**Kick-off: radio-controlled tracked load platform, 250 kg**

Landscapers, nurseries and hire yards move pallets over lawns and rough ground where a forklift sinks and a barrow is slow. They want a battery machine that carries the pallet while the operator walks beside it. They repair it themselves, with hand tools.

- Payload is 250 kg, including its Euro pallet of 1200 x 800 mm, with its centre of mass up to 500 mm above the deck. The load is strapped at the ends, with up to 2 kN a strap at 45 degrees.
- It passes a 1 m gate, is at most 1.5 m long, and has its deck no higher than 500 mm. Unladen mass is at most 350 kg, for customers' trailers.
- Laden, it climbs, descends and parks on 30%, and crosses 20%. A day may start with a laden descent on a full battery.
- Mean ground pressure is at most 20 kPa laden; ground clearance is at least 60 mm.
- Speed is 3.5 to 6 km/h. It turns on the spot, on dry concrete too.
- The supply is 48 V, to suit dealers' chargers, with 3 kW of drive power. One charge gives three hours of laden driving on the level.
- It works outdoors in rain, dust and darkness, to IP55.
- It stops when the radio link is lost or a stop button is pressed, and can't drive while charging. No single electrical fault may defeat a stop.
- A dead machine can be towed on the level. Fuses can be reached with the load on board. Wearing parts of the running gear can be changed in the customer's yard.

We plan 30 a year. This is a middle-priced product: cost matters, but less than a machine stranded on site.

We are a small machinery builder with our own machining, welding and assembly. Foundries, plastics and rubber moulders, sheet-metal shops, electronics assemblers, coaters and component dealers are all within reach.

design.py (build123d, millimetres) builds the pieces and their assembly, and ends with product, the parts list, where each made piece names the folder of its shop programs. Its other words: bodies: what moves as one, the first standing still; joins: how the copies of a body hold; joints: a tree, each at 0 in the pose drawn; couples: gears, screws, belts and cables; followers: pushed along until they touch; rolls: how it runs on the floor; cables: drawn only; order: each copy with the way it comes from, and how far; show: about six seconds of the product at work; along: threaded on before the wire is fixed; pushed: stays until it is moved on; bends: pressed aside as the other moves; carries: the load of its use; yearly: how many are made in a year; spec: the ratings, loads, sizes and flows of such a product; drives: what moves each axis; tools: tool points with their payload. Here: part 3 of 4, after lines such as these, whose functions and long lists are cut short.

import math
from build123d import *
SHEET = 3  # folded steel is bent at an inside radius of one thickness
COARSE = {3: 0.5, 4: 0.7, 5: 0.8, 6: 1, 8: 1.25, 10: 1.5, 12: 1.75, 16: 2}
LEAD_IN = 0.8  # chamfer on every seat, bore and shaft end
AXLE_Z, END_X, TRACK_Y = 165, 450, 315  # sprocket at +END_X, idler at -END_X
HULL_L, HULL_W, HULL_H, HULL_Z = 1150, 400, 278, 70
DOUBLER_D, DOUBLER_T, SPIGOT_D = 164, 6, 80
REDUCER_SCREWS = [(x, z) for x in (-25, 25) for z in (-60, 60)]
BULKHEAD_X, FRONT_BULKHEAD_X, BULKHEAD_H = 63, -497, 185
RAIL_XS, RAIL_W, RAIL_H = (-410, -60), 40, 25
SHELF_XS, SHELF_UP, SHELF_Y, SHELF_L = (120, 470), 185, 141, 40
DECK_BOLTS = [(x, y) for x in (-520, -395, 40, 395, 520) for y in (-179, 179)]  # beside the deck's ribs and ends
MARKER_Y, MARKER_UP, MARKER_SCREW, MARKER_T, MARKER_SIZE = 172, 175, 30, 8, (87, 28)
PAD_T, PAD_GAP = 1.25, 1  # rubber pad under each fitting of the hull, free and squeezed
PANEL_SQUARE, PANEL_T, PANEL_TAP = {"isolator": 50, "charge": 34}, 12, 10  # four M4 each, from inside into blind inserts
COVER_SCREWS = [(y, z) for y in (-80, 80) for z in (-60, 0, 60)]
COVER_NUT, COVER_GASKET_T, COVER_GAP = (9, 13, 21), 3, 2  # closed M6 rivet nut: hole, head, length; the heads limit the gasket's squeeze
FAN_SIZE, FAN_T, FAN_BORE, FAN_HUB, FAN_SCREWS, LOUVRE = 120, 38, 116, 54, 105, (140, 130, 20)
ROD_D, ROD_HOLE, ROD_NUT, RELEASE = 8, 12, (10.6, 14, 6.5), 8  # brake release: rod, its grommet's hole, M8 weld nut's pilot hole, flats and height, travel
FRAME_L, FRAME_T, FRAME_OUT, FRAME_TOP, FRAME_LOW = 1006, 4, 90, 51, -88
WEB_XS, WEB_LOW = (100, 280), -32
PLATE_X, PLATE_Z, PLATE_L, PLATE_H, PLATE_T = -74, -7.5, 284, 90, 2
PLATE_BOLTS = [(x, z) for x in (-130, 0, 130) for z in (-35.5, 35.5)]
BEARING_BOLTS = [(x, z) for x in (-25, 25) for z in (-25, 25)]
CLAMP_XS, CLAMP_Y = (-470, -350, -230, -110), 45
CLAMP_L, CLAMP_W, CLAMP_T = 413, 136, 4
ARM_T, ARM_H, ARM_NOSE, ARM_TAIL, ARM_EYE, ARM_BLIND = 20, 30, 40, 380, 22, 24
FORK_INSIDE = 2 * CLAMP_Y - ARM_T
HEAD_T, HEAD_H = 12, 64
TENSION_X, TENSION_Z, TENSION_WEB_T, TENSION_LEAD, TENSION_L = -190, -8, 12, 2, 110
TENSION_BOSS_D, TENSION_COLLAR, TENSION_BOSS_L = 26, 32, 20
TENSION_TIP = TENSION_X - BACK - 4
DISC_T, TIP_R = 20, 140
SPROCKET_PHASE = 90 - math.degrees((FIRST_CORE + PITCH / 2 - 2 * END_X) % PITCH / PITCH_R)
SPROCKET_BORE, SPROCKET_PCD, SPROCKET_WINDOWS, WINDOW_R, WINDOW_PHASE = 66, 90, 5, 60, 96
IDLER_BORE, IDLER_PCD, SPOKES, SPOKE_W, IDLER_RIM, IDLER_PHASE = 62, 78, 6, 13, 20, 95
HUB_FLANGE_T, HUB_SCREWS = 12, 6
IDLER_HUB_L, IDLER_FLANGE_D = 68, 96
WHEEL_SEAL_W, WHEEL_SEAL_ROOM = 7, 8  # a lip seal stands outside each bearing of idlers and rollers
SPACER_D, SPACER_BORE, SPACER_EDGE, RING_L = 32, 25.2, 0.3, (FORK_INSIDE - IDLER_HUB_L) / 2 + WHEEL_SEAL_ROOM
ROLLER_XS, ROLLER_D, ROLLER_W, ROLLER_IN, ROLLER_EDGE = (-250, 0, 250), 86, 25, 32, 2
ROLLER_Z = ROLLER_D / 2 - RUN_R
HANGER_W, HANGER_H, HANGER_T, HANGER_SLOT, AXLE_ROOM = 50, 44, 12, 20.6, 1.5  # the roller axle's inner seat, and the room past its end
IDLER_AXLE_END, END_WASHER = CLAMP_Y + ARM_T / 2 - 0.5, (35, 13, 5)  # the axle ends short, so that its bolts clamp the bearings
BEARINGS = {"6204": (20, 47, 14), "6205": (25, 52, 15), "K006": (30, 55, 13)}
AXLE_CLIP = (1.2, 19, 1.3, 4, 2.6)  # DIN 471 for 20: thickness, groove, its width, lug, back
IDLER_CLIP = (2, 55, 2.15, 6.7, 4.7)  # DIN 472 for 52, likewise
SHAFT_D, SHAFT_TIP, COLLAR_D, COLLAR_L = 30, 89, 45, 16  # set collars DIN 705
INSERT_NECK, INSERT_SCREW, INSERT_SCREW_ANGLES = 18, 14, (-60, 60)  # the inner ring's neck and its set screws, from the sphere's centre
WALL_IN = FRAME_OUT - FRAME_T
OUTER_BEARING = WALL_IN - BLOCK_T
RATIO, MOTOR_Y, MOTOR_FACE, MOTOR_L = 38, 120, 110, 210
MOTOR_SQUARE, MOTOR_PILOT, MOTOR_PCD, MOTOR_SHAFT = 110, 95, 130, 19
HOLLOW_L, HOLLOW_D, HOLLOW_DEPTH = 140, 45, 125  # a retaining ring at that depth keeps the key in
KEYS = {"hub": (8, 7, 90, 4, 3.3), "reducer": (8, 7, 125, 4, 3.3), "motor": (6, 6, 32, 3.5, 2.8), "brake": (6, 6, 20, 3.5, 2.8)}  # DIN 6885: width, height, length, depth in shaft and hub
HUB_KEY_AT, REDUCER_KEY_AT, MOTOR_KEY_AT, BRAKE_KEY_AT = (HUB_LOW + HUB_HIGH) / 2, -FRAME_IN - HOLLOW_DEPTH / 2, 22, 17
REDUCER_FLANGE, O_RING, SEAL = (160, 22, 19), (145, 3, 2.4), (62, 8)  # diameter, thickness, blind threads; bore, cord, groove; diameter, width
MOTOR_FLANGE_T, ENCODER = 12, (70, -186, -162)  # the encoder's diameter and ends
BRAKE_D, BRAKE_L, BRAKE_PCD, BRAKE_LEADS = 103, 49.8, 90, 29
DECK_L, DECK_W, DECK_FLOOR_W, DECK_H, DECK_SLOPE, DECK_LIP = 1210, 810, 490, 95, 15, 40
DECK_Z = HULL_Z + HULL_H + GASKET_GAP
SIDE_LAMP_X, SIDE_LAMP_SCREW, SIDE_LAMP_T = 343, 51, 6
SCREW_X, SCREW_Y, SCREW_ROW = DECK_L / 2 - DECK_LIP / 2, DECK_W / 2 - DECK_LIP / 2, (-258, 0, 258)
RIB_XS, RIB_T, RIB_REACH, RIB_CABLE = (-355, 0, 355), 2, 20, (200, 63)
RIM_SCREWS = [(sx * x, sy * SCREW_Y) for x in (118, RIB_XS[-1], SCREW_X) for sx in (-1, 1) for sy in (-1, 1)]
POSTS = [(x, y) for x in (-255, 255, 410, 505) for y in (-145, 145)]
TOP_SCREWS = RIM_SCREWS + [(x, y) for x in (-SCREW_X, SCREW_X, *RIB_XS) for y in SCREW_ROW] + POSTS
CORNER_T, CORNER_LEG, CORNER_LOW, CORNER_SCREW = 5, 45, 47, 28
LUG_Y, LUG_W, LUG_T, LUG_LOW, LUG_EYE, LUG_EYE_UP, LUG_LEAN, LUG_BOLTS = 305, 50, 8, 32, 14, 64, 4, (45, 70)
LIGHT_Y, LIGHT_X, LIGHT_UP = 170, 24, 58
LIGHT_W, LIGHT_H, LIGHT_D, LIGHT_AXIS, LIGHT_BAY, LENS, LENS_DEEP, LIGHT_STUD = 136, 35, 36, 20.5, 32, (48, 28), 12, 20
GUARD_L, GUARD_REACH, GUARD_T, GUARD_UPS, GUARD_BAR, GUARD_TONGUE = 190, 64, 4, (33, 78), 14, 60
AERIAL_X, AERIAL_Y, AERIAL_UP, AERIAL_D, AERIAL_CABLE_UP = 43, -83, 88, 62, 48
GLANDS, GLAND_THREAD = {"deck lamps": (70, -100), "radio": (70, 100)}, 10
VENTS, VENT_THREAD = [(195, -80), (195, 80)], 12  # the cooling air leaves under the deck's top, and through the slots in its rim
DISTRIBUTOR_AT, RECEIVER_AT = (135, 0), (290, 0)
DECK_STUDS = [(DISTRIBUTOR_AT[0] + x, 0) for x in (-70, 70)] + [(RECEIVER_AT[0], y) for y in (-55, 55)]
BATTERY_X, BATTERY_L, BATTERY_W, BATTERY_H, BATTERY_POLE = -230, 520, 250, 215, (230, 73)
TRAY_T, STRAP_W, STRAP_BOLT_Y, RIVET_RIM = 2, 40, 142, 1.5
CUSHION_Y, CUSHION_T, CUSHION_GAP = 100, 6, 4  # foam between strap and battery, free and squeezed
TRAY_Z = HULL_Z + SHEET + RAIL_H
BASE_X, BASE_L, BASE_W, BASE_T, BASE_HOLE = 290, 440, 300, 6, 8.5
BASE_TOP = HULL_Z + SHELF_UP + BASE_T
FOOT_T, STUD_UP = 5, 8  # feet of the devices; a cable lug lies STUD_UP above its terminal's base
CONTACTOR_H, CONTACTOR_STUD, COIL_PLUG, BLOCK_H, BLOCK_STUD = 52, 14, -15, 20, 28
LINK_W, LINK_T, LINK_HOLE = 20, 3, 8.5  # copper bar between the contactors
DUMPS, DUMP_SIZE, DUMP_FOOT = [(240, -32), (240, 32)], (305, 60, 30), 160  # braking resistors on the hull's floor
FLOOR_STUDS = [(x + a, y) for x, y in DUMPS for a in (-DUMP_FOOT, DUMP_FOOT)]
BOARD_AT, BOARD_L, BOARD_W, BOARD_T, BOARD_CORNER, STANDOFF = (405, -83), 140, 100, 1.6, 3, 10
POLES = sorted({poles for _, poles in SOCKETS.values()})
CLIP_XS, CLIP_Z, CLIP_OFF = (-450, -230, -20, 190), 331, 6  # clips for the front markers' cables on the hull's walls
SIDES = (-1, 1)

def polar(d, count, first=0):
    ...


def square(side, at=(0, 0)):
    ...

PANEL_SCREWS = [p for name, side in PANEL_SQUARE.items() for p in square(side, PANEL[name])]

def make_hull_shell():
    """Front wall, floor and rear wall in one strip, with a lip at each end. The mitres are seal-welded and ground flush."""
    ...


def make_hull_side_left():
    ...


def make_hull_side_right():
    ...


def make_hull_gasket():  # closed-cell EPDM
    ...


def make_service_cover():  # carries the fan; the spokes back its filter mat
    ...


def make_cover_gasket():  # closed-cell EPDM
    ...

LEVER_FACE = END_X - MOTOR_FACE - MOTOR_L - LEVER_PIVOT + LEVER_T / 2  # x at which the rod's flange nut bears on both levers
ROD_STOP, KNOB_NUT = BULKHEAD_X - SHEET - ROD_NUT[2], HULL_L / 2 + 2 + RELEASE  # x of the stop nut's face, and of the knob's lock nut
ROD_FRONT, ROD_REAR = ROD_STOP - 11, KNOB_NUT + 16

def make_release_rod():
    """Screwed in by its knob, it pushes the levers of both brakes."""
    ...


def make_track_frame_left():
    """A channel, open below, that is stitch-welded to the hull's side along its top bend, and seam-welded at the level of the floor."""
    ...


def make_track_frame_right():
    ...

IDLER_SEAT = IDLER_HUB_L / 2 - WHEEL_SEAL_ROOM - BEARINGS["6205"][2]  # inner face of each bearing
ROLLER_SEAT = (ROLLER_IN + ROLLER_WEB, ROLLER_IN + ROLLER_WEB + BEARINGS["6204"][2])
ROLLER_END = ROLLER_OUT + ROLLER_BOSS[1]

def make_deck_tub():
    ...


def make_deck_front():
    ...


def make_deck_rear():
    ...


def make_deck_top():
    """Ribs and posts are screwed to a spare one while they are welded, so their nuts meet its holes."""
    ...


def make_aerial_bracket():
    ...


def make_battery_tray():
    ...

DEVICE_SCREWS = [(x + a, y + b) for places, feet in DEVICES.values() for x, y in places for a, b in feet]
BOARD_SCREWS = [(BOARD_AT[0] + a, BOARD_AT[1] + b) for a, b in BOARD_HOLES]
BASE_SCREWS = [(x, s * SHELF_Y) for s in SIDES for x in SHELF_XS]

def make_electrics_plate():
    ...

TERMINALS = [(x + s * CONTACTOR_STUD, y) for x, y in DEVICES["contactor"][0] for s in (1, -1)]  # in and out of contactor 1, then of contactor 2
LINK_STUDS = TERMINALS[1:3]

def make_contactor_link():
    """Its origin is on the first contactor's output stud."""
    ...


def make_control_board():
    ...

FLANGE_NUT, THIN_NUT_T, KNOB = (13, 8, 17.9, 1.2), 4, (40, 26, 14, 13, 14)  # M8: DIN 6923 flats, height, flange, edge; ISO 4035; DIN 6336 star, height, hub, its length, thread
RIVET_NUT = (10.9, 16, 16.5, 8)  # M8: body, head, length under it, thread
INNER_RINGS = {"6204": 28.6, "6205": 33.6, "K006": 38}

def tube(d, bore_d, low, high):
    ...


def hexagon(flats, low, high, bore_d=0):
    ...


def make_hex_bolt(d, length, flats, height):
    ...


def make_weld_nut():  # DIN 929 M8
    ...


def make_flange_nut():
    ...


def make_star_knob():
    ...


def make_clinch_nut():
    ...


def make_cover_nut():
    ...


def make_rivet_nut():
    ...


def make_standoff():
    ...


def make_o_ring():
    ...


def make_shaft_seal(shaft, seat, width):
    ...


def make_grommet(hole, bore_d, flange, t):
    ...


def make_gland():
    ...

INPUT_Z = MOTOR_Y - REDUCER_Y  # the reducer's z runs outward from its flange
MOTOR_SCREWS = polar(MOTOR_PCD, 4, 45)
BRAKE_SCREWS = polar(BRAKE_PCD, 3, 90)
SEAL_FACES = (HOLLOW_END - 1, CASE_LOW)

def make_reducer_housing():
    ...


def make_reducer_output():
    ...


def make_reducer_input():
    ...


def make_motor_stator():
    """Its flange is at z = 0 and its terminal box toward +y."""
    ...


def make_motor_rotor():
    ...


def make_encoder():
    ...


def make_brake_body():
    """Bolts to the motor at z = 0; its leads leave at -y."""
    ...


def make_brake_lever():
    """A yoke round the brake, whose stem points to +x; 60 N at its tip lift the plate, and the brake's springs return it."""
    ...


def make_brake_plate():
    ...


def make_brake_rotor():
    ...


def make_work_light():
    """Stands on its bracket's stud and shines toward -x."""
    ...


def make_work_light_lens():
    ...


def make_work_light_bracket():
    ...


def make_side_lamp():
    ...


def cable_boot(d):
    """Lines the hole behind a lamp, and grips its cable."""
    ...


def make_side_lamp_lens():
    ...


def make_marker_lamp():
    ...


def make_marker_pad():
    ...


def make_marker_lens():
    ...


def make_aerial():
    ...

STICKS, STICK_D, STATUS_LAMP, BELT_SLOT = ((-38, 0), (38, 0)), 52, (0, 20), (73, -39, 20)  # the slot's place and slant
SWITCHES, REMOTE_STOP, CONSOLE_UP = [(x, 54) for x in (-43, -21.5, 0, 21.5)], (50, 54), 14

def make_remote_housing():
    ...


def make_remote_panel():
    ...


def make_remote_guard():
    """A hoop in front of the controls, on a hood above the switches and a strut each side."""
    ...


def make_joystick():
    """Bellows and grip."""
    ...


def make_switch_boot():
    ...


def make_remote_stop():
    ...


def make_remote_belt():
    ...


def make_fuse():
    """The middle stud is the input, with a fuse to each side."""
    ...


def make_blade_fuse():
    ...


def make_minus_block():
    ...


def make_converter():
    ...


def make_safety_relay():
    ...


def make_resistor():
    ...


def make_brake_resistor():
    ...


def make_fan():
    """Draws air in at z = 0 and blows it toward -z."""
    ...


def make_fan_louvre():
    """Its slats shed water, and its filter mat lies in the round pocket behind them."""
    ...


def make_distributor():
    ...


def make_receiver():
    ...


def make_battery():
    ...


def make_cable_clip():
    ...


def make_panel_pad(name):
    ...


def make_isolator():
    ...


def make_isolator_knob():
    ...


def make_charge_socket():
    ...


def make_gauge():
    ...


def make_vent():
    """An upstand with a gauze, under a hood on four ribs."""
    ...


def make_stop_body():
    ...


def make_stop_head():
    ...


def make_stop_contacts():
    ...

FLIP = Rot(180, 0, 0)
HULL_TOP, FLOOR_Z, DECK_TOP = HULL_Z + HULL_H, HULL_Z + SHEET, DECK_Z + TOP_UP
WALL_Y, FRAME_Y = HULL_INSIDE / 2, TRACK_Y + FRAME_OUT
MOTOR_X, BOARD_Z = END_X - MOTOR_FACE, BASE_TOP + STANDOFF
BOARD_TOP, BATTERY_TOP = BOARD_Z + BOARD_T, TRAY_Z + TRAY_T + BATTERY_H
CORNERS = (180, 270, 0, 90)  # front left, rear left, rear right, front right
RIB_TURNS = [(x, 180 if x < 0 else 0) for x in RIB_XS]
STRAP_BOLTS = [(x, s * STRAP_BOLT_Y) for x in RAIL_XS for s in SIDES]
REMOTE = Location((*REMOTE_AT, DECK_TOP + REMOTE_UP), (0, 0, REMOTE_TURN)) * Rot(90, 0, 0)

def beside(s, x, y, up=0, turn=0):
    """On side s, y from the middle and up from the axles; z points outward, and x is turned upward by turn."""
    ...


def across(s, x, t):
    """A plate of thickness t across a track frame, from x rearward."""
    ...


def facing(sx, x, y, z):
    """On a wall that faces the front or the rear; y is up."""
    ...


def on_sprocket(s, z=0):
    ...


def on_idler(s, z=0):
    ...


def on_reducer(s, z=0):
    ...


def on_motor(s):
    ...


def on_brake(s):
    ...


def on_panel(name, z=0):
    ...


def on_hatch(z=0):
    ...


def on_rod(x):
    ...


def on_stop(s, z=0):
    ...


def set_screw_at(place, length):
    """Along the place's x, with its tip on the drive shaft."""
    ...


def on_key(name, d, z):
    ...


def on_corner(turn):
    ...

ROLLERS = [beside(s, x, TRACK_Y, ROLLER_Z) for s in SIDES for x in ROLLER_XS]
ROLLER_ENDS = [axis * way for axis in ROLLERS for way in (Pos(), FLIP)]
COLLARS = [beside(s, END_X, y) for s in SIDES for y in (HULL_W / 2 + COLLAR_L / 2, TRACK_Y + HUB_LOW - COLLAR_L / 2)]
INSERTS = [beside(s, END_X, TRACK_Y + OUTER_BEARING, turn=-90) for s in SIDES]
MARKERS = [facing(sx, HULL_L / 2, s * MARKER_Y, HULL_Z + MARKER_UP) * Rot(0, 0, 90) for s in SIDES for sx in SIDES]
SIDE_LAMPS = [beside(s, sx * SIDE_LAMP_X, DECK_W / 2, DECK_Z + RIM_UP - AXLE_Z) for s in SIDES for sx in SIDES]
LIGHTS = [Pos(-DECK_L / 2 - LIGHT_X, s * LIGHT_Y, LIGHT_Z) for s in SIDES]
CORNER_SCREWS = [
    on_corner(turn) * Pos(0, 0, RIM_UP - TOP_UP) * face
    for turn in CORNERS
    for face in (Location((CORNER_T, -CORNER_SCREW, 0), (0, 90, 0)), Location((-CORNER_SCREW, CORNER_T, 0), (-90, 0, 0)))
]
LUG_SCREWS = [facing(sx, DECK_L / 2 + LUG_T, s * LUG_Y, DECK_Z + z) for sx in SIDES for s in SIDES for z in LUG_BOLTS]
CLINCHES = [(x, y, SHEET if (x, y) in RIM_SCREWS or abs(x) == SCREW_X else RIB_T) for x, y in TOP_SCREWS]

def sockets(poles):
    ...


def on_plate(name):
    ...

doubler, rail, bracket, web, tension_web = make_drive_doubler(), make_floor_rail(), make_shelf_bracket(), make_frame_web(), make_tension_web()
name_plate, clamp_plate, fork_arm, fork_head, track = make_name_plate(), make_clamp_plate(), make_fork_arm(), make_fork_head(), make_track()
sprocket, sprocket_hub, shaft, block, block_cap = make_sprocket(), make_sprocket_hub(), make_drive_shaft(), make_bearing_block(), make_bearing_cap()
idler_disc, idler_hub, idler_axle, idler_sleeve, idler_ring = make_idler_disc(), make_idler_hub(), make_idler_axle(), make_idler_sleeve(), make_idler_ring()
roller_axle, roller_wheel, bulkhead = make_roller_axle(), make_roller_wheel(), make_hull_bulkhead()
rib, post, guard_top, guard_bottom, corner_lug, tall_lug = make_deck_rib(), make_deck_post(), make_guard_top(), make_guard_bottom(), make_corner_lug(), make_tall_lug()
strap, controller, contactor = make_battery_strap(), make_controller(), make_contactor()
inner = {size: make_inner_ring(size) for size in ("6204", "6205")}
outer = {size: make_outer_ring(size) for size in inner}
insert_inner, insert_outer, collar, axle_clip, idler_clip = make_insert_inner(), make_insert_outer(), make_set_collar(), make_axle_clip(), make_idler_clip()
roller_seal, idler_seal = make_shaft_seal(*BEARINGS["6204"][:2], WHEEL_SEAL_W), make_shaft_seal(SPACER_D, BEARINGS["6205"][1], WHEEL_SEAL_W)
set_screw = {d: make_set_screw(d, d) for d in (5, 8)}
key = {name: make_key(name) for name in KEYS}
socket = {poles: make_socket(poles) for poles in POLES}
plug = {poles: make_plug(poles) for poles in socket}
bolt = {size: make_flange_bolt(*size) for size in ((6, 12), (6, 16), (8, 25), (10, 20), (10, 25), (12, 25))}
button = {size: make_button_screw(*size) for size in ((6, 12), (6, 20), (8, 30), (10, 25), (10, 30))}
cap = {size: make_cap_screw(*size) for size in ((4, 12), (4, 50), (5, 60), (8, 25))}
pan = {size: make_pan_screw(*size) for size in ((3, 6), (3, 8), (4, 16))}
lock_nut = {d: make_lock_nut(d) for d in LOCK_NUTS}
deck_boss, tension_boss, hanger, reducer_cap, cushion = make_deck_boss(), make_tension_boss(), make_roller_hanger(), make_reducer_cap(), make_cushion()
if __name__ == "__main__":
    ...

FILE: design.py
    rivet_nut, cover_nut, thin_nut, end_washer = make_rivet_nut(), make_cover_nut(), hexagon(13, 0, THIN_NUT_T, 8), tube(*END_WASHER[:2], 0, END_WASHER[2])
    side_boot, gland_ring, gland_seal = cable_boot(5), tube(19, 16.2, PAD_GAP - PAD_T, PAD_GAP), tube(11.4, 5.5, 8, 20)
    clinch_nut, standoff, stud, washer = make_clinch_nut(), make_standoff(), tube(5, 0, 0, 16), tube(10, 5.3, 0, 1)
    tension_screw, tension_nut, clamp_bolt = make_hex_bolt(16, TENSION_L, 24, 10), hexagon(24, 0, 8, 16), make_hex_bolt(10, 25, 16, 6.4)
    housing, output, pinion, seal, o_ring = make_reducer_housing(), make_reducer_output(), make_reducer_input(), make_shaft_seal(HOLLOW_D, *SEAL), make_o_ring()
    stator, rotor, encoder = make_motor_stator(), make_motor_rotor(), make_encoder()
    brake_body, brake_plate, brake_rotor, brake_lever, brake_resistor = make_brake_body(), make_brake_plate(), make_brake_rotor(), make_brake_lever(), make_brake_resistor()
    stop_body, stop_head, stop_nut, stop_contacts, stop_pad = make_stop_body(), make_stop_head(), tube(29, 22, 0, 6), make_stop_contacts(), make_panel_pad("stop")
    vent, vent_pad, vent_nut = make_vent(), make_panel_pad("vent"), hexagon(70, 0, 6, 63)
    light, light_lens, light_bracket = make_work_light(), make_work_light_lens(), make_work_light_bracket()
    side_lamp, side_lens, marker, marker_lens, marker_pad = make_side_lamp(), make_side_lamp_lens(), make_marker_lamp(), make_marker_lens(), make_marker_pad()
    small_grommet, large_grommet, gland, gland_nut = make_grommet(12, 8, 16, SHEET), make_grommet(20, 15, 25, RIB_T), make_gland(), hexagon(22, 0, 5, 16)
    joystick, switch_boot, cable_clip = make_joystick(), make_switch_boot(), make_cable_clip()
    assembly = Compound(children=[
        Pos(0, 0, HULL_Z) * make_hull_shell(),  # Hull shell-1
        Pos(0, -HULL_W / 2, HULL_Z) * make_hull_side_left(),  # Hull side left-1
        Pos(0, HULL_W / 2, HULL_Z) * make_hull_side_right(),  # Hull side right-1
        *[on_reducer(s) * doubler for s in SIDES],  # Drive doubler
        *[Pos(x, 0, FLOOR_Z) * bulkhead for x in (BULKHEAD_X, FRONT_BULKHEAD_X)],  # Hull bulkhead
        on_rod(BULKHEAD_X - SHEET) * FLIP * make_weld_nut(),  # Weld nut-1
        *[Pos(x, 0, FLOOR_Z) * rail for x in RAIL_XS],  # Floor rail
        *[Location((x, s * WALL_Y, HULL_Z + SHELF_UP), (0, 0, 90 + 90 * s)) * bracket for s in SIDES for x in SHELF_XS],  # Shelf bracket
        *[Pos(x, y, HULL_Z + SHELF_UP - SHEET) * FLIP * clinch_nut for x, y in BASE_SCREWS],  # Shelf nut
        *[Pos(x, y, TRAY_Z) * rivet_nut for x, y in STRAP_BOLTS],  # Rail rivet nut
        *[Pos(x, y, HULL_TOP) * deck_boss for x, y in DECK_BOLTS],  # Deck boss
        Pos(0, 0, HULL_TOP) * make_hull_gasket(),  # Hull gasket-1
        *[on_reducer(s) * housing for s in SIDES],  # Reducer housing
        *[on_reducer(s) * Rot(0, 0, -s * SPROCKET_PHASE) * output for s in SIDES],  # Reducer output
        *[on_motor(s) * pinion for s in SIDES],  # Reducer input
        *[on_reducer(s) * reducer_cap for s in SIDES],  # Reducer cap
        *[place * seal for s in SIDES for place in (on_reducer(s, SEAL_FACES[0]) * FLIP, on_reducer(s, SEAL_FACES[1]))],  # Reducer seal
        *[on_reducer(s, -O_RING[2] / 2) * o_ring for s in SIDES],  # Flange O-ring
        *[on_reducer(s, DOUBLER_T + SHEET) * Pos(p) * button[10, 25] for s in SIDES for p in REDUCER_SCREWS],  # Reducer screw
        *[on_motor(s) * stator for s in SIDES],  # Motor stator
        *[on_motor(s) * rotor for s in SIDES],  # Motor rotor
        *[on_motor(s) * encoder for s in SIDES],  # Motor encoder
        *[on_motor(s) * on_key("motor", MOTOR_SHAFT, MOTOR_KEY_AT) * key["motor"] for s in SIDES],  # Motor key
        *[on_motor(s) * Pos(*p, -MOTOR_FLANGE_T) * FLIP * cap[8, 25] for s in SIDES for p in MOTOR_SCREWS],  # Motor screw
        *[on_brake(s) * brake_body for s in SIDES],  # Brake body
        *[on_brake(s) * brake_plate for s in SIDES],  # Brake plate
        *[on_brake(s) * brake_rotor for s in SIDES],  # Brake rotor
        *[on_brake(s) * Rot(0, 0, 90 + 90 * s) * brake_lever for s in SIDES],  # Brake lever
        *[on_brake(s) * on_key("brake", MOTOR_SHAFT, BRAKE_KEY_AT) * key["brake"] for s in SIDES],  # Brake key
        *[on_brake(s) * Pos(*p, BRAKE_L) * cap[5, 60] for s in SIDES for p in BRAKE_SCREWS],  # Brake screw
        on_rod(ROD_FRONT) * make_release_rod(),  # Release rod-1
        on_rod(LEVER_FACE) * make_flange_nut(),  # Release nut-1
        *[on_rod(x) * thin_nut for x in (LEVER_FACE + FLANGE_NUT[1], KNOB_NUT)],  # Release lock nut
        on_rod(ROD_STOP) * FLIP * lock_nut[8],  # Release stop nut-1
        on_rod(KNOB_NUT + THIN_NUT_T) * make_star_knob(),  # Release knob-1
        on_rod(HULL_L / 2) * make_grommet(ROD_HOLE, ROD_D - 0.5, 15, SHEET),  # Rod grommet-1
        *[Pos(x, y, HULL_Z) * stud for x, y in FLOOR_STUDS],  # Floor stud
        *[Pos(x, y, FLOOR_Z) * brake_resistor for x, y in DUMPS],  # Braking resistor
        *[Pos(x, y, FLOOR_Z + FOOT_T) * lock_nut[5] for x, y in FLOOR_STUDS],  # Resistor nut
        Pos(0, -TRACK_Y, AXLE_Z) * make_track_frame_left(),  # Track frame left-1
        Pos(0, TRACK_Y, AXLE_Z) * make_track_frame_right(),  # Track frame right-1
        *[across(s, x, FRAME_T) * web for s in SIDES for x in WEB_XS],  # Frame web
        *[across(s, TENSION_X, TENSION_WEB_T) * tension_web for s in SIDES],  # Tension web
        *[facing(1, TENSION_X, s * TRACK_Y, AXLE_Z + TENSION_Z) * tension_boss for s in SIDES],  # Tension boss
        *[Location((x, s * (HULL_W / 2 + FRAME_T + HANGER_T / 2) + HANGER_T / 2, AXLE_Z + ROLLER_Z), (90, 0, 0)) * hanger for s in SIDES for x in ROLLER_XS],  # Roller hanger
        *[beside(s, PLATE_X + x, TRACK_Y + WALL_IN, PLATE_Z + z) * FLIP * clinch_nut for s in SIDES for x, z in PLATE_BOLTS],  # Frame clinch nut
        *[beside(s, PLATE_X, FRAME_Y, PLATE_Z) * name_plate for s in SIDES],  # Name plate
        *[beside(s, PLATE_X + x, FRAME_Y + PLATE_T, PLATE_Z + z) * bolt[6, 12] for s in SIDES for x, z in PLATE_BOLTS],  # Name plate bolt
        *[Location((-END_X, s * TRACK_Y + a * CLAMP_Y, AXLE_Z), (90, 0, 0)) * fork_arm for s in SIDES for a in SIDES],  # Fork arm
        *[across(s, TENSION_TIP - HEAD_T, HEAD_T) * Pos(0, FRAME_TOP - FRAME_T - 3) * fork_head for s in SIDES],  # Fork head
        *[Pos(-END_X, s * TRACK_Y, AXLE_Z + FRAME_TOP) * clamp_plate for s in SIDES],  # Clamp plate
        *[Pos(x, s * TRACK_Y + a * CLAMP_Y, AXLE_Z + FRAME_TOP + CLAMP_T) * clamp_bolt for s in SIDES for a in SIDES for x in CLAMP_XS],  # Clamp bolt
        *[facing(1, TENSION_TIP + TENSION_L, s * TRACK_Y, AXLE_Z + TENSION_Z) * tension_screw for s in SIDES],  # Tension screw
        *[facing(1, TENSION_X + TENSION_BOSS_L, s * TRACK_Y, AXLE_Z + TENSION_Z) * tension_nut for s in SIDES],  # Tension lock nut
        *[on_idler(s) * idler_disc for s in SIDES],  # Idler disc
        *[on_idler(s) * idler_hub for s in SIDES],  # Idler hub
        *[on_idler(s, DISC_T / 2) * Pos(p) * button[8, 30] for s in SIDES for p in polar(IDLER_PCD, HUB_SCREWS)],  # Idler screw
        *[on_idler(s) * way * Pos(0, 0, IDLER_SEAT) * outer["6205"] for s in SIDES for way in (Pos(), FLIP)],  # Idler bearing outer
        *[on_idler(s) * way * Pos(0, 0, IDLER_SEAT) * inner["6205"] for s in SIDES for way in (Pos(), FLIP)],  # Idler bearing inner
        *[on_idler(s) * way * Pos(0, 0, IDLER_SEAT) * FLIP * idler_clip for s in SIDES for way in (Pos(), FLIP)],  # Idler circlip
        *[on_idler(s, -IDLER_SEAT) * idler_sleeve for s in SIDES],  # Idler sleeve
        *[on_idler(s) * way * Pos(0, 0, FORK_INSIDE / 2 - RING_L) * idler_ring for s in SIDES for way in (Pos(), FLIP)],  # Idler ring
        *[on_idler(s) * way * Pos(0, 0, IDLER_HUB_L / 2 - LEAD_IN) * FLIP * idler_seal for s in SIDES for way in (Pos(), FLIP)],  # Idler seal
        *[on_idler(s) * idler_axle for s in SIDES],  # Idler axle
        *[on_idler(s) * way * Pos(0, 0, CLAMP_Y + ARM_T / 2) * end_washer for s in SIDES for way in (Pos(), FLIP)],  # Idler washer
        *[on_idler(s) * way * Pos(0, 0, CLAMP_Y + ARM_T / 2 + END_WASHER[2]) * bolt[12, 25] for s in SIDES for way in (Pos(), FLIP)],  # Idler bolt
        *[on_sprocket(s) * shaft for s in SIDES],  # Drive shaft
        *[on_sprocket(s) * sprocket for s in SIDES],  # Sprocket
        *[on_sprocket(s) * sprocket_hub for s in SIDES],  # Sprocket hub
        *[on_sprocket(s, DISC_T / 2) * Pos(p) * button[10, 30] for s in SIDES for p in polar(SPROCKET_PCD, HUB_SCREWS)],  # Sprocket screw

        *[on_sprocket(s) * on_key("hub", SHAFT_D, HUB_KEY_AT) * key["hub"] for s in SIDES],  # Hub key
        *[on_sprocket(s) * on_key("reducer", SHAFT_D, REDUCER_KEY_AT) * key["reducer"] for s in SIDES],  # Reducer key
        *[place * collar for place in COLLARS],  # Shaft collar
        *[set_screw_at(place, 8) * set_screw[8] for place in COLLARS],  # Collar screw
        *[beside(s, END_X, TRACK_Y + OUTER_BEARING) * FLIP * block for s in SIDES],  # Bearing block
        *[beside(s, END_X, TRACK_Y + OUTER_BEARING) * block_cap for s in SIDES],  # Bearing cap
        *[place * insert_outer for place in INSERTS],  # Shaft bearing outer
        *[place * insert_inner for place in INSERTS],  # Shaft bearing inner
        *[set_screw_at(place * Location((0, 0, -INSERT_SCREW), (0, 0, a)), 5) * set_screw[5] for place in INSERTS for a in INSERT_SCREW_ANGLES],  # Bearing screw
        *[beside(s, END_X + x, FRAME_Y, z) * bolt[8, 25] for s in SIDES for x, z in BEARING_BOLTS],  # Block bolt
        *[place * roller_axle for place in ROLLERS],  # Roller axle
        *[place * roller_wheel for place in ROLLERS],  # Roller wheel
        *[place * Pos(0, 0, ROLLER_SEAT[0]) * outer["6204"] for place in ROLLER_ENDS],  # Roller bearing outer
        *[place * Pos(0, 0, ROLLER_SEAT[0]) * inner["6204"] for place in ROLLER_ENDS],  # Roller bearing inner
        *[place * Pos(0, 0, ROLLER_SEAT[1]) * axle_clip for place in ROLLER_ENDS],  # Axle circlip
        *[place * Pos(0, 0, ROLLER_END - LEAD_IN) * FLIP * roller_seal for place in ROLLER_ENDS],  # Roller seal
        *[place * Pos(0, 0, FRAME_OUT) * bolt[10, 25] for place in ROLLERS],  # Roller bolt
        *[Pos(0, s * TRACK_Y, AXLE_Z) * track for s in SIDES],  # Track
        *[place * marker for place in MARKERS],  # Marker lamp
        *[place * marker_pad for place in MARKERS],  # Marker pad
        *[place * marker_lens for place in MARKERS[:2]],  # Marker lens left
        *[place * marker_lens for place in MARKERS[2:]],  # Marker lens right
        *[place * Pos(a * MARKER_SCREW, 0, -SHEET) * FLIP * pan[3, 8] for place in MARKERS for a in SIDES],  # Marker screw
        *[beside(s, x, WALL_Y, CLIP_Z - AXLE_Z) * FLIP * cable_clip for s in SIDES for x in CLIP_XS],  # Cable clip
        on_panel("isolator") * make_isolator(),  # Isolator body-1
        on_panel("isolator") * make_isolator_knob(),  # Isolator knob-1
        on_panel("charge") * make_charge_socket(),  # Charge socket-1
        *[facing(1, HULL_L / 2 - SHEET, y, HULL_Z + z) * FLIP * cap[4, 12] for y, z in PANEL_SCREWS],  # Panel screw
        on_panel("gauge") * make_gauge(),  # Charge gauge-1
        on_panel("gauge", -SHEET) * FLIP * tube(62, 52, 0, 8),  # Gauge nut-1
        on_panel("isolator") * make_panel_pad("isolator"),  # Isolator pad-1
        on_panel("charge") * make_panel_pad("charge"),  # Charge socket pad-1
        on_panel("gauge") * make_panel_pad("gauge"),  # Gauge pad-1
        *[on_hatch() * Pos(p) * cover_nut for p in COVER_SCREWS],  # Cover rivet nut
        on_hatch() * make_cover_gasket(),  # Cover gasket-1
        on_hatch(COVER_GAP) * make_service_cover(),  # Service cover-1
        *[on_hatch(COVER_GAP + SHEET) * Pos(p) * button[6, 20] for p in COVER_SCREWS],  # Cover screw
        on_hatch(COVER_GAP) * make_fan(),  # Fan-1
        on_hatch(COVER_GAP + SHEET) * make_fan_louvre(),  # Fan louvre-1
        on_hatch(COVER_GAP + SHEET) * tube(FAN_BORE, 0, 0, LOUVRE[2] / 2),  # Fan mat-1
        *[on_hatch(COVER_GAP - FAN_T) * Pos(p) * FLIP * cap[4, 50] for p in square(FAN_SCREWS)],  # Fan screw
        Pos(BATTERY_X, 0, TRAY_Z) * make_battery_tray(),  # Battery tray-1
        Pos(BATTERY_X, 0, TRAY_Z + TRAY_T) * make_battery(),  # Battery-1
        *[Pos(x, 0, TRAY_Z + RIVET_RIM) * strap for x in RAIL_XS],  # Battery strap
        *[Pos(x, s * CUSHION_Y, BATTERY_TOP) * cushion for x in RAIL_XS for s in SIDES],  # Battery cushion
        *[Pos(x, y, TRAY_Z + RIVET_RIM + SHEET) * bolt[8, 25] for x, y in STRAP_BOLTS],  # Strap bolt
        Pos(BASE_X, 0, BASE_TOP - BASE_T) * make_electrics_plate(),  # Electrics plate-1
        *[Pos(x, y, BASE_TOP) * bolt[6, 16] for x, y in BASE_SCREWS],  # Plate bolt
        *[place * controller for place in on_plate("controller")],  # Motor controller
        *[place * contactor for place in on_plate("contactor")],  # Contactor
        Pos(*LINK_STUDS[0], BASE_TOP + CONTACTOR_H + STUD_UP - 2) * make_contactor_link(),  # Contactor link-1
        *[Pos(*p, BASE_TOP + CONTACTOR_H + STUD_UP - 2 + (LINK_T if p in LINK_STUDS else 0)) * thin_nut for p in TERMINALS],  # Terminal nut
        on_plate("fuse")[0] * make_fuse(),  # Fuse block-1
        on_plate("blade")[0] * make_blade_fuse(),  # Converter fuse-1
        on_plate("minus")[0] * make_minus_block(),  # Minus block-1
        on_plate("converter")[0] * make_converter(),  # Converter-1
        on_plate("relay")[0] * make_safety_relay(),  # Safety relay-1
        on_plate("resistor")[0] * make_resistor(),  # Precharge resistor-1
        *[Pos(x, y, BASE_TOP + FOOT_T) * cap[4, 12] for x, y in DEVICE_SCREWS],  # Device screw
        *[Pos(x, y, BASE_TOP) * standoff for x, y in BOARD_SCREWS],  # Standoff
        Pos(*BOARD_AT, BOARD_Z) * make_control_board(),  # Control board-1
        *[Pos(x, y, BOARD_TOP) * pan[3, 6] for x, y in BOARD_SCREWS],  # Board screw
        *[place * socket[2] for place in sockets(2)],  # Header 2-pole
        *[place * socket[3] for place in sockets(3)],  # Header 3-pole
        *[place * socket[4] for place in sockets(4)],  # Header 4-pole
        *[place * socket[6] for place in sockets(6)],  # Header 6-pole
        *[place * socket[8] for place in sockets(8)],  # Header 8-pole
        *[place * socket[10] for place in sockets(10)],  # Header 10-pole
        *[place * socket[12] for place in sockets(12)],  # Header 12-pole
        *[place * socket[14] for place in sockets(14)],  # Header 14-pole
        *[place * plug[2] for place in sockets(2)],  # Plug 2-pole
        *[place * plug[3] for place in sockets(3)],  # Plug 3-pole
        *[place * plug[4] for place in sockets(4)],  # Plug 4-pole
        *[place * plug[6] for place in sockets(6)],  # Plug 6-pole
        *[place * plug[8] for place in sockets(8)],  # Plug 8-pole
        *[place * plug[10] for place in sockets(10)],  # Plug 10-pole
        *[place * plug[12] for place in sockets(12)],  # Plug 12-pole
        *[place * plug[14] for place in sockets(14)],  # Plug 14-pole
        Pos(0, 0, DECK_Z) * make_deck_tub(),  # Deck tub-1
        Pos(-DECK_L / 2, 0, DECK_Z) * make_deck_front(),  # Deck front-1
        Location((DECK_L / 2, 0, DECK_Z), (0, 0, 180)) * make_deck_rear(),  # Deck rear-1
        *[Location((x, 0, DECK_Z), (0, 0, turn)) * rib for x, turn in RIB_TURNS],  # Deck rib
        *[Location((x, y, DECK_Z + SHEET), (0, 0, 180 if y < 0 else 0)) * post for x, y in POSTS],  # Deck post
        *[Pos(x, y, DECK_Z + DECK_H - t) * FLIP * clinch_nut for x, y, t in CLINCHES],  # Deck clinch nut
        *[Pos(-DECK_L / 2, s * LIGHT_Y, DECK_Z + GUARD_UPS[0]) * guard_bottom for s in SIDES],  # Guard bottom
        *[Pos(-DECK_L / 2, s * LIGHT_Y, DECK_Z + GUARD_UPS[1]) * guard_top for s in SIDES],  # Guard top
        Pos(DECK_L / 2 + AERIAL_X, AERIAL_Y, DECK_Z + AERIAL_UP) * make_aerial_bracket(),  # Aerial bracket-1
        Pos(DECK_L / 2 + AERIAL_X, AERIAL_Y, DECK_Z + AERIAL_UP) * make_aerial(),  # Aerial-1
        Pos(DECK_L / 2 + AERIAL_X, AERIAL_Y, DECK_Z + AERIAL_UP - GUARD_T) * FLIP * hexagon(22, 0, 5, 16),  # Aerial nut-1
        *[on_corner(turn) * corner_lug for turn in CORNERS],  # Corner lug
        *[place * button[10, 25] for place in CORNER_SCREWS],  # Corner screw
        *[place * Pos(0, 0, -CORNER_T - SHEET) * FLIP * lock_nut[10] for place in CORNER_SCREWS],  # Corner nut
        *[Location((sx * DECK_L / 2, s * LUG_Y, DECK_TOP), (0, 0, 90 - 90 * sx)) * tall_lug for sx in SIDES for s in SIDES],  # Tall lug
        *[place * bolt[8, 25] for place in LUG_SCREWS],  # Lug bolt
        *[place * Pos(0, 0, -LUG_T - SHEET) * FLIP * lock_nut[8] for place in LUG_SCREWS],  # Lug nut
        *[place * light for place in LIGHTS],  # Work light body
        *[place * light_bracket for place in LIGHTS],  # Work light bracket
        *[place * facing(-1, LIGHT_X - LENS_DEEP, a * LIGHT_BAY, LIGHT_AXIS) * light_lens for place in LIGHTS for a in SIDES],  # Work light lens
        *[place * Pos(0, 0, -GUARD_T) * FLIP * washer for place in LIGHTS],  # Light washer
        *[place * Pos(0, 0, -GUARD_T - 1) * FLIP * lock_nut[5] for place in LIGHTS],  # Light nut
        *[place * side_lamp for place in SIDE_LAMPS],  # Side lamp
        *[place * side_lens for place in SIDE_LAMPS],  # Side lamp lens
        *[place * Pos(a * SIDE_LAMP_SCREW, 0, SIDE_LAMP_T) * pan[4, 16] for place in SIDE_LAMPS for a in SIDES],  # Side lamp screw
        *[place * Pos(a * SIDE_LAMP_SCREW, 0, -SHEET) * FLIP * lock_nut[4] for place in SIDE_LAMPS for a in SIDES],  # Side lamp nut
        *[place * side_boot for place in SIDE_LAMPS],  # Side lamp boot
        *[facing(sx, DECK_L / 2, y, DECK_Z + z) * small_grommet for sx, y, z in ((-1, -LIGHT_Y, LIGHT_UP), (-1, LIGHT_Y, LIGHT_UP), (1, AERIAL_Y, AERIAL_CABLE_UP))],  # End grommet
        *[Location((x, 0, DECK_Z), (0, 0, turn)) * facing(1, RIB_REACH, s * RIB_CABLE[0], RIB_CABLE[1]) * large_grommet for x, turn in RIB_TURNS for s in SIDES],  # Rib grommet
        facing(1, RIB_XS[-1] + RIB_REACH, 0, DECK_Z + AERIAL_CABLE_UP) * large_grommet,  # Rib grommet-7
        *[on_stop(s) * stop_body for s in SIDES],  # Stop button body
        *[on_stop(s) * stop_head for s in SIDES],  # Stop button head
        *[on_stop(s) * stop_pad for s in SIDES],  # Stop button pad
        *[on_stop(s, -SHEET) * FLIP * stop_nut for s in SIDES],  # Stop button nut
        *[on_stop(s) * stop_contacts for s in SIDES],  # Stop button contacts
        *[Pos(x, y, DECK_Z + SHEET) * vent for x, y in VENTS],  # Vent
        *[Pos(x, y, DECK_Z + SHEET) * vent_pad for x, y in VENTS],  # Vent pad
        *[Pos(x, y, DECK_Z) * FLIP * vent_nut for x, y in VENTS],  # Vent nut
        *[Pos(x, y, DECK_Z + SHEET) * gland for x, y in GLANDS.values()],  # Cable gland
        *[Pos(x, y, DECK_Z + SHEET) * gland_ring for x, y in GLANDS.values()],  # Gland ring
        *[Pos(x, y, DECK_Z + SHEET) * gland_seal for x, y in GLANDS.values()],  # Gland seal
        *[Pos(x, y, DECK_Z) * FLIP * gland_nut for x, y in GLANDS.values()],  # Gland nut
        *[Pos(x, y, DECK_Z) * stud for x, y in DECK_STUDS],  # Deck stud
        Pos(*DISTRIBUTOR_AT, DECK_Z + SHEET) * make_distributor(),  # Lamp distributor-1
        Pos(*RECEIVER_AT, DECK_Z + SHEET) * make_receiver(),  # Radio receiver-1
        *[Pos(x, y, DECK_Z + SHEET + FOOT_T) * lock_nut[5] for x, y in DECK_STUDS],  # Stud nut
        *[Pos(x, y, DECK_Z + SHEET) * bolt[10, 20] for x, y in DECK_BOLTS],  # Deck bolt
        Pos(0, 0, DECK_Z + DECK_H) * make_deck_top(),  # Deck top-1
        *[Pos(x, y, DECK_TOP) * button[6, 12] for x, y in TOP_SCREWS],  # Top screw
        REMOTE * make_remote_housing(),  # Transmitter housing-1
        REMOTE * make_remote_panel(),  # Transmitter panel-1
        REMOTE * make_remote_guard(),  # Transmitter guard-1
        *[REMOTE * Pos(p) * joystick for p in STICKS],  # Transmitter joystick
        *[REMOTE * Pos(p) * switch_boot for p in [*[(x, y, CONSOLE_UP) for x, y in SWITCHES], (0, -19, 0)]],  # Transmitter switch
        REMOTE * Pos(*REMOTE_STOP, CONSOLE_UP) * make_remote_stop(),  # Transmitter stop-1
        REMOTE * make_remote_belt(),  # Transmitter belt-1
    ])


# ---------------------------------------------------------------- product

X, Y, Z = Vector(1, 0, 0), Vector(0, 1, 0), Vector(0, 0, 1)
HANDS = ("left", "right")
RED, ORANGE, BLACK = "#d8341e paint", "#f4620f paint", "#1c1e21 paint"
S235, S355, C45, ALUMINIUM = "mild steel S235", "structural steel S355", "steel C45", "aluminium 5052-H32"  # folded S355 is the cold-forming grade S355MC
MADE = {
    (S235, RED): ["Hull shell", "Hull side left", "Hull side right", "Drive doubler", "Hull bulkhead", "Floor rail", "Shelf bracket", "Deck boss", "Battery tray", "Service cover"],
    (S355, ORANGE): ["Track frame left", "Track frame right", "Frame web", "Tension web", "Tension boss", "Roller hanger"],
    (S355, BLACK): ["Fork arm", "Fork head", "Idler disc", "Deck front", "Deck rear", "Corner lug", "Tall lug"],
    ("wear steel 450 HB", BLACK): ["Sprocket"],
    (S235, BLACK): ["Clamp plate", "Deck tub", "Deck rib", "Deck post", "Guard top", "Guard bottom", "Aerial bracket", "Battery strap"],
    (C45, "blackened steel"): ["Sprocket hub", "Idler hub", "Roller wheel", "Bearing block", "Bearing cap"],
    (C45, "zinc steel"): ["Idler axle", "Idler sleeve", "Idler ring"],
    ("alloy steel 42CrMo4", "zinc steel"): ["Drive shaft", "Roller axle"],  # bar as sold, quenched and tempered
    ("stainless steel 303", "stainless steel"): ["Release rod"],
    ("copper", "copper"): ["Contactor link"],
    (ALUMINIUM, "#2b3038 paint"): ["Deck top"],
    (ALUMINIUM, "#4a4e57 paint"): ["Name plate"],
    (ALUMINIUM, "aluminium"): ["Electrics plate"],
    ("foam", "black foam"): ["Hull gasket", "Cover gasket"],
    ("FR4", "green plastic"): ["Control board"],
}


def thread(male, d, start, end, pitch=None):
    return {"male": male, "d": d, "pitch": pitch or COARSE[d], "from": list(start), "to": list(end)}


def axial(male, d, start, end, pitch=None):
    return [thread(male, d, (0, 0, start), (0, 0, end), pitch)]


def unit(name, material, finish, grams, threads=None, **more):
    return {"bought": name, "material": material, "finish": finish, "grams": grams, **({"threads": threads} if threads else {}), **more}


def flange_bolt(d, length, grams):
    return unit(f"hex flange bolt M{d} x {length}, class 8.8, zinc plated, DIN 6921", "steel, class 8.8", "zinc steel", grams, axial(True, d, -2 * COARSE[d], -length))


def inserts(name):
    return [thread(False, 4, (*p, 0), (*p, PANEL_TAP)) for p in square(PANEL_SQUARE[name])]


def circlip(kind, clip, grams):
    return unit("{} x {}, groove {} x {}".format(kind, *clip), "spring steel", "blackened spring steel", grams, flexible=True)


def bearing(size, grams):
    return unit("ball bearing {}-2RS, {} x {} x {}".format(size, *BEARINGS[size]), "bearing steel 100Cr6", "bright steel", grams)


def wheel_seal(shaft, seat, grams):
    return unit(f"rotary shaft seal {shaft} x {seat} x {WHEEL_SEAL_W}, type AS with dust lip, nbr, packed with grease", "rubber", "black rubber", grams)


def radial(d, angle, z, inside, outside):
    way = X.rotate(Axis.Z, angle)
    return thread(False, d, way * outside / 2 + z * Z, way * inside / 2 + z * Z)


def parallel_key(name, grams):
    return unit("round-ended key {} x {} x {} to DIN 6885, C45".format(*KEYS[name]), C45, "bright steel", grams)


REDUCER = f"bevel-helical reducer {RATIO}:1, 280 N m, 340 N m for 10 s, hollow shaft 30, for motor flange 110"
MOTOR = "brushless servo motor 48 V 1500 W, 3000 rpm, 4.8 N m, flange 110, with 1000-line encoder and Hall sensors"
BRAKE = "spring-applied holding brake 5 N m, 24 V 24 W, for a keyed shaft of 19, with hand-release lever and its microswitch"
STOP = "emergency stop button for a 22 mm hole, twist release, two NC contacts 24 V 3 A, IP67 front and back"
ISOLATOR = "battery isolator switch 48 V 275 A, with detent and an auxiliary contact that opens first"
WORK_LIGHT, SIDE_LAMP, MARKER = "LED work light 24 V 18 W, twin lens, with bracket", "LED side lamp 24 V 6 W, white", "LED marker lamp 24 V 3 W, amber"
SOCKET, GAUGE, VENT = "charge socket 60 V 30 A, keyed, with cap, and two NC contacts that the plug opens", "charge and fault display 24 V 1 W, CAN, round 52", "hooded vent M63 x 1.5, bore 55, with gauze"
TRANSMITTER = "radio transmitter 868 MHz with two joysticks, stop button, accumulator and belt"
GLAND = "cable gland M16 x 1.5, thread 10 long, cable 4.5 to 10 mm, nylon, IP68"
FILTER = "louvred filter guard for a 120 mm fan, with fine mat and sealing lip, IP55"
SHAFT_BEARING = "self-aligning insert ball bearing K006, sealed, 30 x 55 x 13, locked by two set screws"
BOUGHT = {
    "Track": unit("rubber track 180 x 72 x 37, with steel cores and cords", "rubber", "#34363a rubber", 20000, flexible=True),
    "Reducer housing": unit(REDUCER, "aluminium A380", "grey paint", 4300, [thread(False, 10, (*p, 0), (*p, -REDUCER_FLANGE[2])) for p in REDUCER_SCREWS]
                            + [thread(False, 8, (-MOTOR_FACE, a, INPUT_Z + b), (14 - MOTOR_FACE, a, INPUT_Z + b)) for a, b in MOTOR_SCREWS]),
    "Reducer output": unit(REDUCER, "case-hardening steel 16MnCr5", "bright steel", 2200),
    "Reducer input": unit(REDUCER, "case-hardening steel 16MnCr5", "bright steel", 420),
    "Reducer seal": unit(REDUCER, "rubber NBR", "black rubber", 25), "Reducer cap": unit(REDUCER, "rubber NBR", "black rubber", 28),
    "Motor stator": unit(MOTOR, "aluminium 6063-T6", "black paint", 5400, [thread(False, 5, (x, -y, -MOTOR_L), (x, -y, 13 - MOTOR_L)) for x, y in BRAKE_SCREWS]),
    "Motor rotor": unit(MOTOR, C45, "bright steel", 2400),
    "Motor encoder": unit(MOTOR, "PBT-GF30", "blue plastic", 90),
    "Brake body": unit(BRAKE, S235, "zinc steel", 1439),
    "Brake plate": unit(BRAKE, S235, "nitrided grey steel", 348),
    "Brake rotor": unit(BRAKE, "steel hub, aluminium disc with linings", "black linings", 144),
    "Brake lever": unit(BRAKE, S235, "zinc steel", 125),
    "Release nut": unit("serrated flange nut M8, class 8, zinc plated, DIN 6923", "steel, class 8", "zinc steel", 7.9, axial(False, 8, 0, FLANGE_NUT[1])),
    "Release knob": unit("star knob 40, M8 threaded bush, DIN 6336", "PA6-GF30", "red plastic", 20.5, axial(False, 8, 0, KNOB[4])),
    "Rod grommet": unit("rubber grommet for a 12 mm hole, 12 x 7.5, 3 mm panel", "rubber", "black rubber", 1, flexible=True),
    "Braking resistor": unit("braking resistor 5 ohm 500 W, aluminium case, IP65, with thermal switch", "aluminium 6063-T6", "aluminium", 1050),
    "Fan": unit("axial fan 120 x 120 x 38, 24 V 7 W, 185 m3/h, closed corners, with thermostat and plug", "PBT-GF30", "black plastic", 290),
    "Fan mat": unit(FILTER, "felt", "white felt", 4),
    "Fan louvre": unit(FILTER, "ABS V0", "black plastic", 130, [thread(False, 4, (*p, 0), (*p, PANEL_TAP + 2)) for p in square(FAN_SCREWS)]),
    "Cover rivet nut": unit("closed blind rivet nut M6, flat head with seal, sheet 0.5-3, steel", "zinc steel", "zinc steel", 7, axial(False, 6, -6, 3 - COVER_NUT[2])),
    "Flange O-ring": {"bought": f"ORING {O_RING[0]}x{O_RING[1]}"},
    "Motor key": parallel_key("motor", 8.7), "Brake key": parallel_key("brake", 5.3), "Hub key": parallel_key("hub", 39), "Reducer key": parallel_key("reducer", 54),
    "Axle circlip": circlip("shaft circlip DIN 471 20", AXLE_CLIP, 1.3), "Idler circlip": circlip("bore circlip DIN 472 52", IDLER_CLIP, 8.8),
    "Roller bearing inner": bearing("6204", 35), "Roller bearing outer": bearing("6204", 72), "Roller seal": wheel_seal(20, 47, 19),
    "Idler bearing inner": bearing("6205", 43), "Idler bearing outer": bearing("6205", 86), "Idler seal": wheel_seal(SPACER_D, 52, 19),
    "Shaft bearing inner": unit(SHAFT_BEARING, "bearing steel 100Cr6", "bright steel", 80, [radial(5, a, -INSERT_SCREW, SHAFT_D, INNER_RINGS["K006"]) for a in INSERT_SCREW_ANGLES]),
    "Shaft bearing outer": unit(SHAFT_BEARING, "bearing steel 100Cr6", "bright steel", 80),
    "Shaft collar": unit("set collar DIN 705 A, 30 x 45 x 16, steel", S235, "zinc steel", 108, [radial(8, 0, 0, SHAFT_D, COLLAR_D)]),
    "Name plate bolt": flange_bolt(6, 12, 7.5), "Plate bolt": flange_bolt(6, 16, 8.2),
    "Block bolt": flange_bolt(8, 25, 18.7), "Strap bolt": flange_bolt(8, 25, 18.7), "Lug bolt": flange_bolt(8, 25, 18.7),
    "Roller bolt": flange_bolt(10, 25, 30.1), "Deck bolt": flange_bolt(10, 20, 27.6),
    "Idler bolt": flange_bolt(12, 25, 45.8),
    "Idler washer": unit("heavy washer DIN 6340 M12, 13 x 35 x 5, hardened to 350 HV", C45, "zinc steel", 32),
    **{name: {"bought": size, "finish": "zinc steel"} for name, size in {
        "Top screw": "ISO7380 M6x12", "Idler screw": "ISO7380 M8x30", "Corner screw": "ISO7380 M10x25", "Sprocket screw": "ISO7380 M10x30",
        "Panel screw": "ISO4762 M4x12", "Device screw": "ISO4762 M4x12", "Fan screw": "ISO4762 M4x50", "Brake screw": "ISO4762 M5x60",
        "Motor screw": "ISO4762 M8x25", "Board screw": "ISO7045 M3x6", "Marker screw": "ISO7045 M3x8",
        "Side lamp screw": "ISO7045 M4x16", "Tension screw": f"ISO4017 M16x{TENSION_L}", "Tension lock nut": "ISO4035 M16", "Light washer": "ISO7089 M5",
        "Side lamp nut": "ISO10511 M4", "Stud nut": "ISO7040 M5", "Lug nut": "ISO7040 M8", "Corner nut": "ISO7040 M10",
        "Shelf nut": "CLINCH M6", "Frame clinch nut": "CLINCH M6", "Deck clinch nut": "CLINCH M6", "Deck stud": "STUD M5x16", "Floor stud": "STUD M5x16",
        "Cover screw": "ISO7380 M6x20", "Collar screw": "ISO4026 M8x8", "Bearing screw": "ISO4026 M5x5", "Light nut": "ISO7040 M5", "Resistor nut": "ISO7040 M5",
        "Release stop nut": "ISO7040 M8", "Release lock nut": "ISO4035 M8", "Terminal nut": "ISO4035 M8", "Clamp bolt": "ISO4017 M10x25",
    }.items()},
    "Reducer screw": {"bought": "ISO7380 M10x25", "finish": "blackened steel"},
    "Weld nut": unit("hexagon weld nut DIN 929 M8", S235, RED, 6, axial(False, 8, -0.9, ROD_NUT[2])),
    "Rail rivet nut": unit("blind rivet nut M8, flat head, sheet 0.5-3, steel", "zinc steel", "zinc steel", 6.7, axial(False, 8, RIVET_NUT[3] - RIVET_NUT[2], -RIVET_NUT[2])),
    "Battery cushion": unit("self-adhesive EPDM foam pad 40 x 40 x 6", "foam", "black foam", 1.2),
    "Standoff": unit("brass hexagon spacer M3 x 10, with stud", "brass C360", "brass", 2.2, axial(True, 3, 0, -6) + axial(False, 3, STANDOFF, STANDOFF - 6)),
    "End grommet": unit("rubber grommet for a 12 mm hole, 12 x 8, 3 mm panel", "rubber", "black rubber", 1, flexible=True),
    "Rib grommet": unit("rubber grommet for a 20 mm hole, 20 x 15, 2 mm panel", "rubber", "black rubber", 2, flexible=True),
    "Cable clip": unit("self-adhesive cable clip 19 x 19, for a cable of 4", "PA6", "black plastic", 1),
    "Cable gland": unit(GLAND, "PA6", "light grey plastic", 5.6, axial(True, 16, PAD_GAP, PAD_GAP - GLAND_THREAD, 1.5)),
    "Gland ring": unit(GLAND, "rubber CR", "black rubber", 0.1), "Gland seal": unit(GLAND, "rubber CR", "black rubber", 1),
    "Gland nut": unit(GLAND, "PA6", "light grey plastic", 1.3, axial(False, 16, 0, 5, 1.5)),
    "Work light body": unit(WORK_LIGHT, "aluminium A380", BLACK, 240),
    "Work light bracket": unit(WORK_LIGHT, "stainless steel 304", BLACK, 85, axial(True, 5, 0, -LIGHT_STUD)),
    "Work light lens": unit(WORK_LIGHT, "PC", "#e8ecff plastic", 5),
    "Side lamp": unit(SIDE_LAMP, "aluminium A380", BLACK, 45), "Side lamp lens": unit(SIDE_LAMP, "PC", "#eef2ff plastic", 9), "Side lamp boot": unit(SIDE_LAMP, "rubber EPDM", "black rubber", 0.2),
    "Marker lamp": unit(MARKER, "aluminium A380", BLACK, 40, [thread(False, 3, (s * MARKER_SCREW, 0, 0), (s * MARKER_SCREW, 0, MARKER_T - 1.5)) for s in SIDES]),
    "Marker lens left": unit(MARKER, "PC", "#8c8a80 plastic", 5), "Marker lens right": unit(MARKER, "PC", "#ffa514 plastic", 5),
    "Aerial": unit("dome aerial 868 MHz, stud M16 x 1.5", "ASA", "#22262e plastic", 110, axial(True, 16, 0, -14, 1.5)),
    "Aerial nut": unit("panel nut M16 x 1.5, brass", "brass C360", "nickel", 9, axial(False, 16, 0, 5, 1.5)),
    "Stop button body": unit(STOP, "PA6", "black plastic", 14, axial(True, 22, -0.5, -13, 1.5)), "Stop button head": unit(STOP, "PA6", "red plastic", 14),
    "Stop button nut": unit(STOP, "PA6", "grey plastic", 4, axial(False, 22, 0, 6, 1.5)), "Stop button contacts": unit(STOP, "PA6", "grey plastic", 28),
    "Isolator body": unit(ISOLATOR, "PA6-GF30", "black plastic", 230, inserts("isolator")), "Isolator knob": unit(ISOLATOR, "PA6-GF30", "red plastic", 25),
    "Charge socket": unit(SOCKET, "PA6-GF30", "black plastic", 80, inserts("charge")),
    "Charge gauge": unit(GAUGE, "PC-ABS", "black plastic", 90, axial(True, 52, 0, -20, 1.5)),
    "Gauge nut": unit("ring nut M52 x 1.5, nylon", "PA6", "black plastic", 8, axial(False, 52, 0, 8, 1.5)),
    "Vent": unit(VENT, "PA6", "black plastic", 85, axial(True, 63, 0, -VENT_THREAD, 1.5)),
    "Vent nut": unit("gland locknut M63 x 1.5, nylon", "PA6", "light grey plastic", 8, axial(False, 63, 0, 6, 1.5)),
    **{f"{name} pad": unit(part_of, "rubber EPDM", "black rubber", grams) for name, part_of, grams in (
        ("Marker", MARKER, 3), ("Stop button", STOP, 0.4), ("Isolator", ISOLATOR, 3), ("Charge socket", SOCKET, 1.6), ("Gauge", GAUGE, 0.7), ("Vent", VENT, 1.3))},
    "Battery": unit("LiFePO4 battery 48 V 100 Ah, 150 A, with BMS protection and thermistors", "ABS V0", "#2a3340 plastic", 42000),
    "Motor controller": unit("brushless motor controller 48 V, 40 A rated, 100 A peak, CAN, with a 12 A brake chopper", "aluminium A380", "#27406b paint", 950),
    "Contactor": unit("DC contactor 48 V 150 A, coil 24 V 6 W, with mirror contact", "PBT-GF30", "black plastic", 330,
                      [thread(True, 8, (s * CONTACTOR_STUD, 0, CONTACTOR_H + STUD_UP - 2), (s * CONTACTOR_STUD, 0, CONTACTOR_H + STUD_UP + 6)) for s in SIDES]),
    "Fuse block": unit("fuse block 58 V with a middle input stud, a 150 A fuse and a 40 A fuse", "PBT-GF30", "#b02a22 plastic", 160),
    "Converter fuse": unit("blade fuse 58 V 10 A in a screw-down holder", "PA6", "#b02a22 plastic", 20),
    "Minus block": unit("busbar block 250 A, three studs M8", "PBT-GF30", "black plastic", 130),
    "Converter": unit("DC-DC converter 48 V to 24 V, 240 W, short-circuit proof", "aluminium A380", "aluminium", 380),
    "Safety relay": unit("two-channel safety relay 24 V 2 W, contacts 6 A, with monitored start", "PA6", "yellow plastic", 190),
    "Precharge resistor": unit("wirewound resistor 47 ohm 50 W, aluminium case", "aluminium 6063-T6", "gold", 40),
    "Lamp distributor": unit("distributor box 24 V 8 A with six M12 sockets", "PA6-GF30", "dark grey plastic", 170),
    "Radio receiver": unit("radio receiver 868 MHz, 24 V 5 W, CAN, with two stop relays and a start relay", "PA6-GF30", "grey plastic", 520),
    **{f"{part} {poles}-pole": unit(f"Micro-Fit 3.0 connector, {poles} poles, 8 A, header and latching plug", "PA6", finish, 0.3 * poles)
       for poles in POLES for part, finish in (("Header", "black plastic"), ("Plug", "dark grey plastic"))},
    **{f"Transmitter {part}": unit(TRANSMITTER, material, finish, grams) for part, material, finish, grams in (
        ("housing", "PA6-GF30", "#d42a20 plastic", 760), ("panel", "PA6-GF30", "#dfe3ec plastic", 110), ("guard", "PA6-GF30", "#a9b0bd plastic", 90),
        ("joystick", "rubber", "#2a2e36 rubber", 25), ("switch", "rubber", "#2a2e36 rubber", 4), ("stop", "PA6", "#f0302a plastic", 10), ("belt", "fabric", "black fabric", 40))},
}


def copies(name, count=1, block=0):
    """Names of one block of copies: the left side's come first."""
    return [f"{name}-{block * count + k + 1}" for k in range(count)]


def kit(block, *names):
    """One block of each of these pieces, given as a name or as a name and a count."""
    return [c for n in names for c in (copies(n, 1, block) if isinstance(n, str) else copies(*n, block))]


def put(what, way=Z, travel=300, **more):
    return {"put": what, "from": list(way), "travel": travel, **more}


def put_by(what, *moves):
    return {"put": what, "path": [list(move) for move in moves]}


def group(name, first, *steps):
    return {"group": name, "steps": [{"put": first}, *steps]}


def with_nuts(piece, places):
    """A deck piece whose clinch nuts are pressed in before it is welded."""
    return group(piece, [piece], put([f"Deck clinch nut-{TOP_SCREWS.index(p) + 1}" for p in places], -Z, 8))


CLINCHED = {
    "Deck tub-1": RIM_SCREWS,
    **{f"Deck {end}-1": [(sx * SCREW_X, y) for y in SCREW_ROW] for end, sx in (("front", -1), ("rear", 1))},
    **{name: [(x, y) for y in SCREW_ROW] for name, x in zip(copies("Deck rib", 3), RIB_XS)},
    **{name: [p] for name, p in zip(copies("Deck post", 8), POSTS)},
}
HEADERS = [(f"Header {n}-pole-{k + 1}", f"Plug {n}-pole-{k + 1}") for n in POLES for k in range(len(sockets(n)))]
DEVICE_COPIES = kit(0, ("Motor controller", 2), ("Contactor", 2), "Fuse block", "Converter fuse", "Minus block", "Converter", "Safety relay", "Precharge resistor")


def frame_steps(k):
    out, hand = SIDES[k] * Y, HANDS[k]
    return [
        group(f"{hand} tension web", kit(k, "Tension web"), put(kit(k, "Tension boss"), X, 30)),
        group(
            f"{hand} track frame", [f"Track frame {hand}-1"],
            put_by(kit(k, ("Frame clinch nut", 6)), -10 * out, -150 * Z), put([f"@{hand} tension web", *kit(k, ("Frame web", 2), ("Roller hanger", 3))], -Z, 150),
        ),
        put([f"@{hand} track frame"], out, 100),
    ]
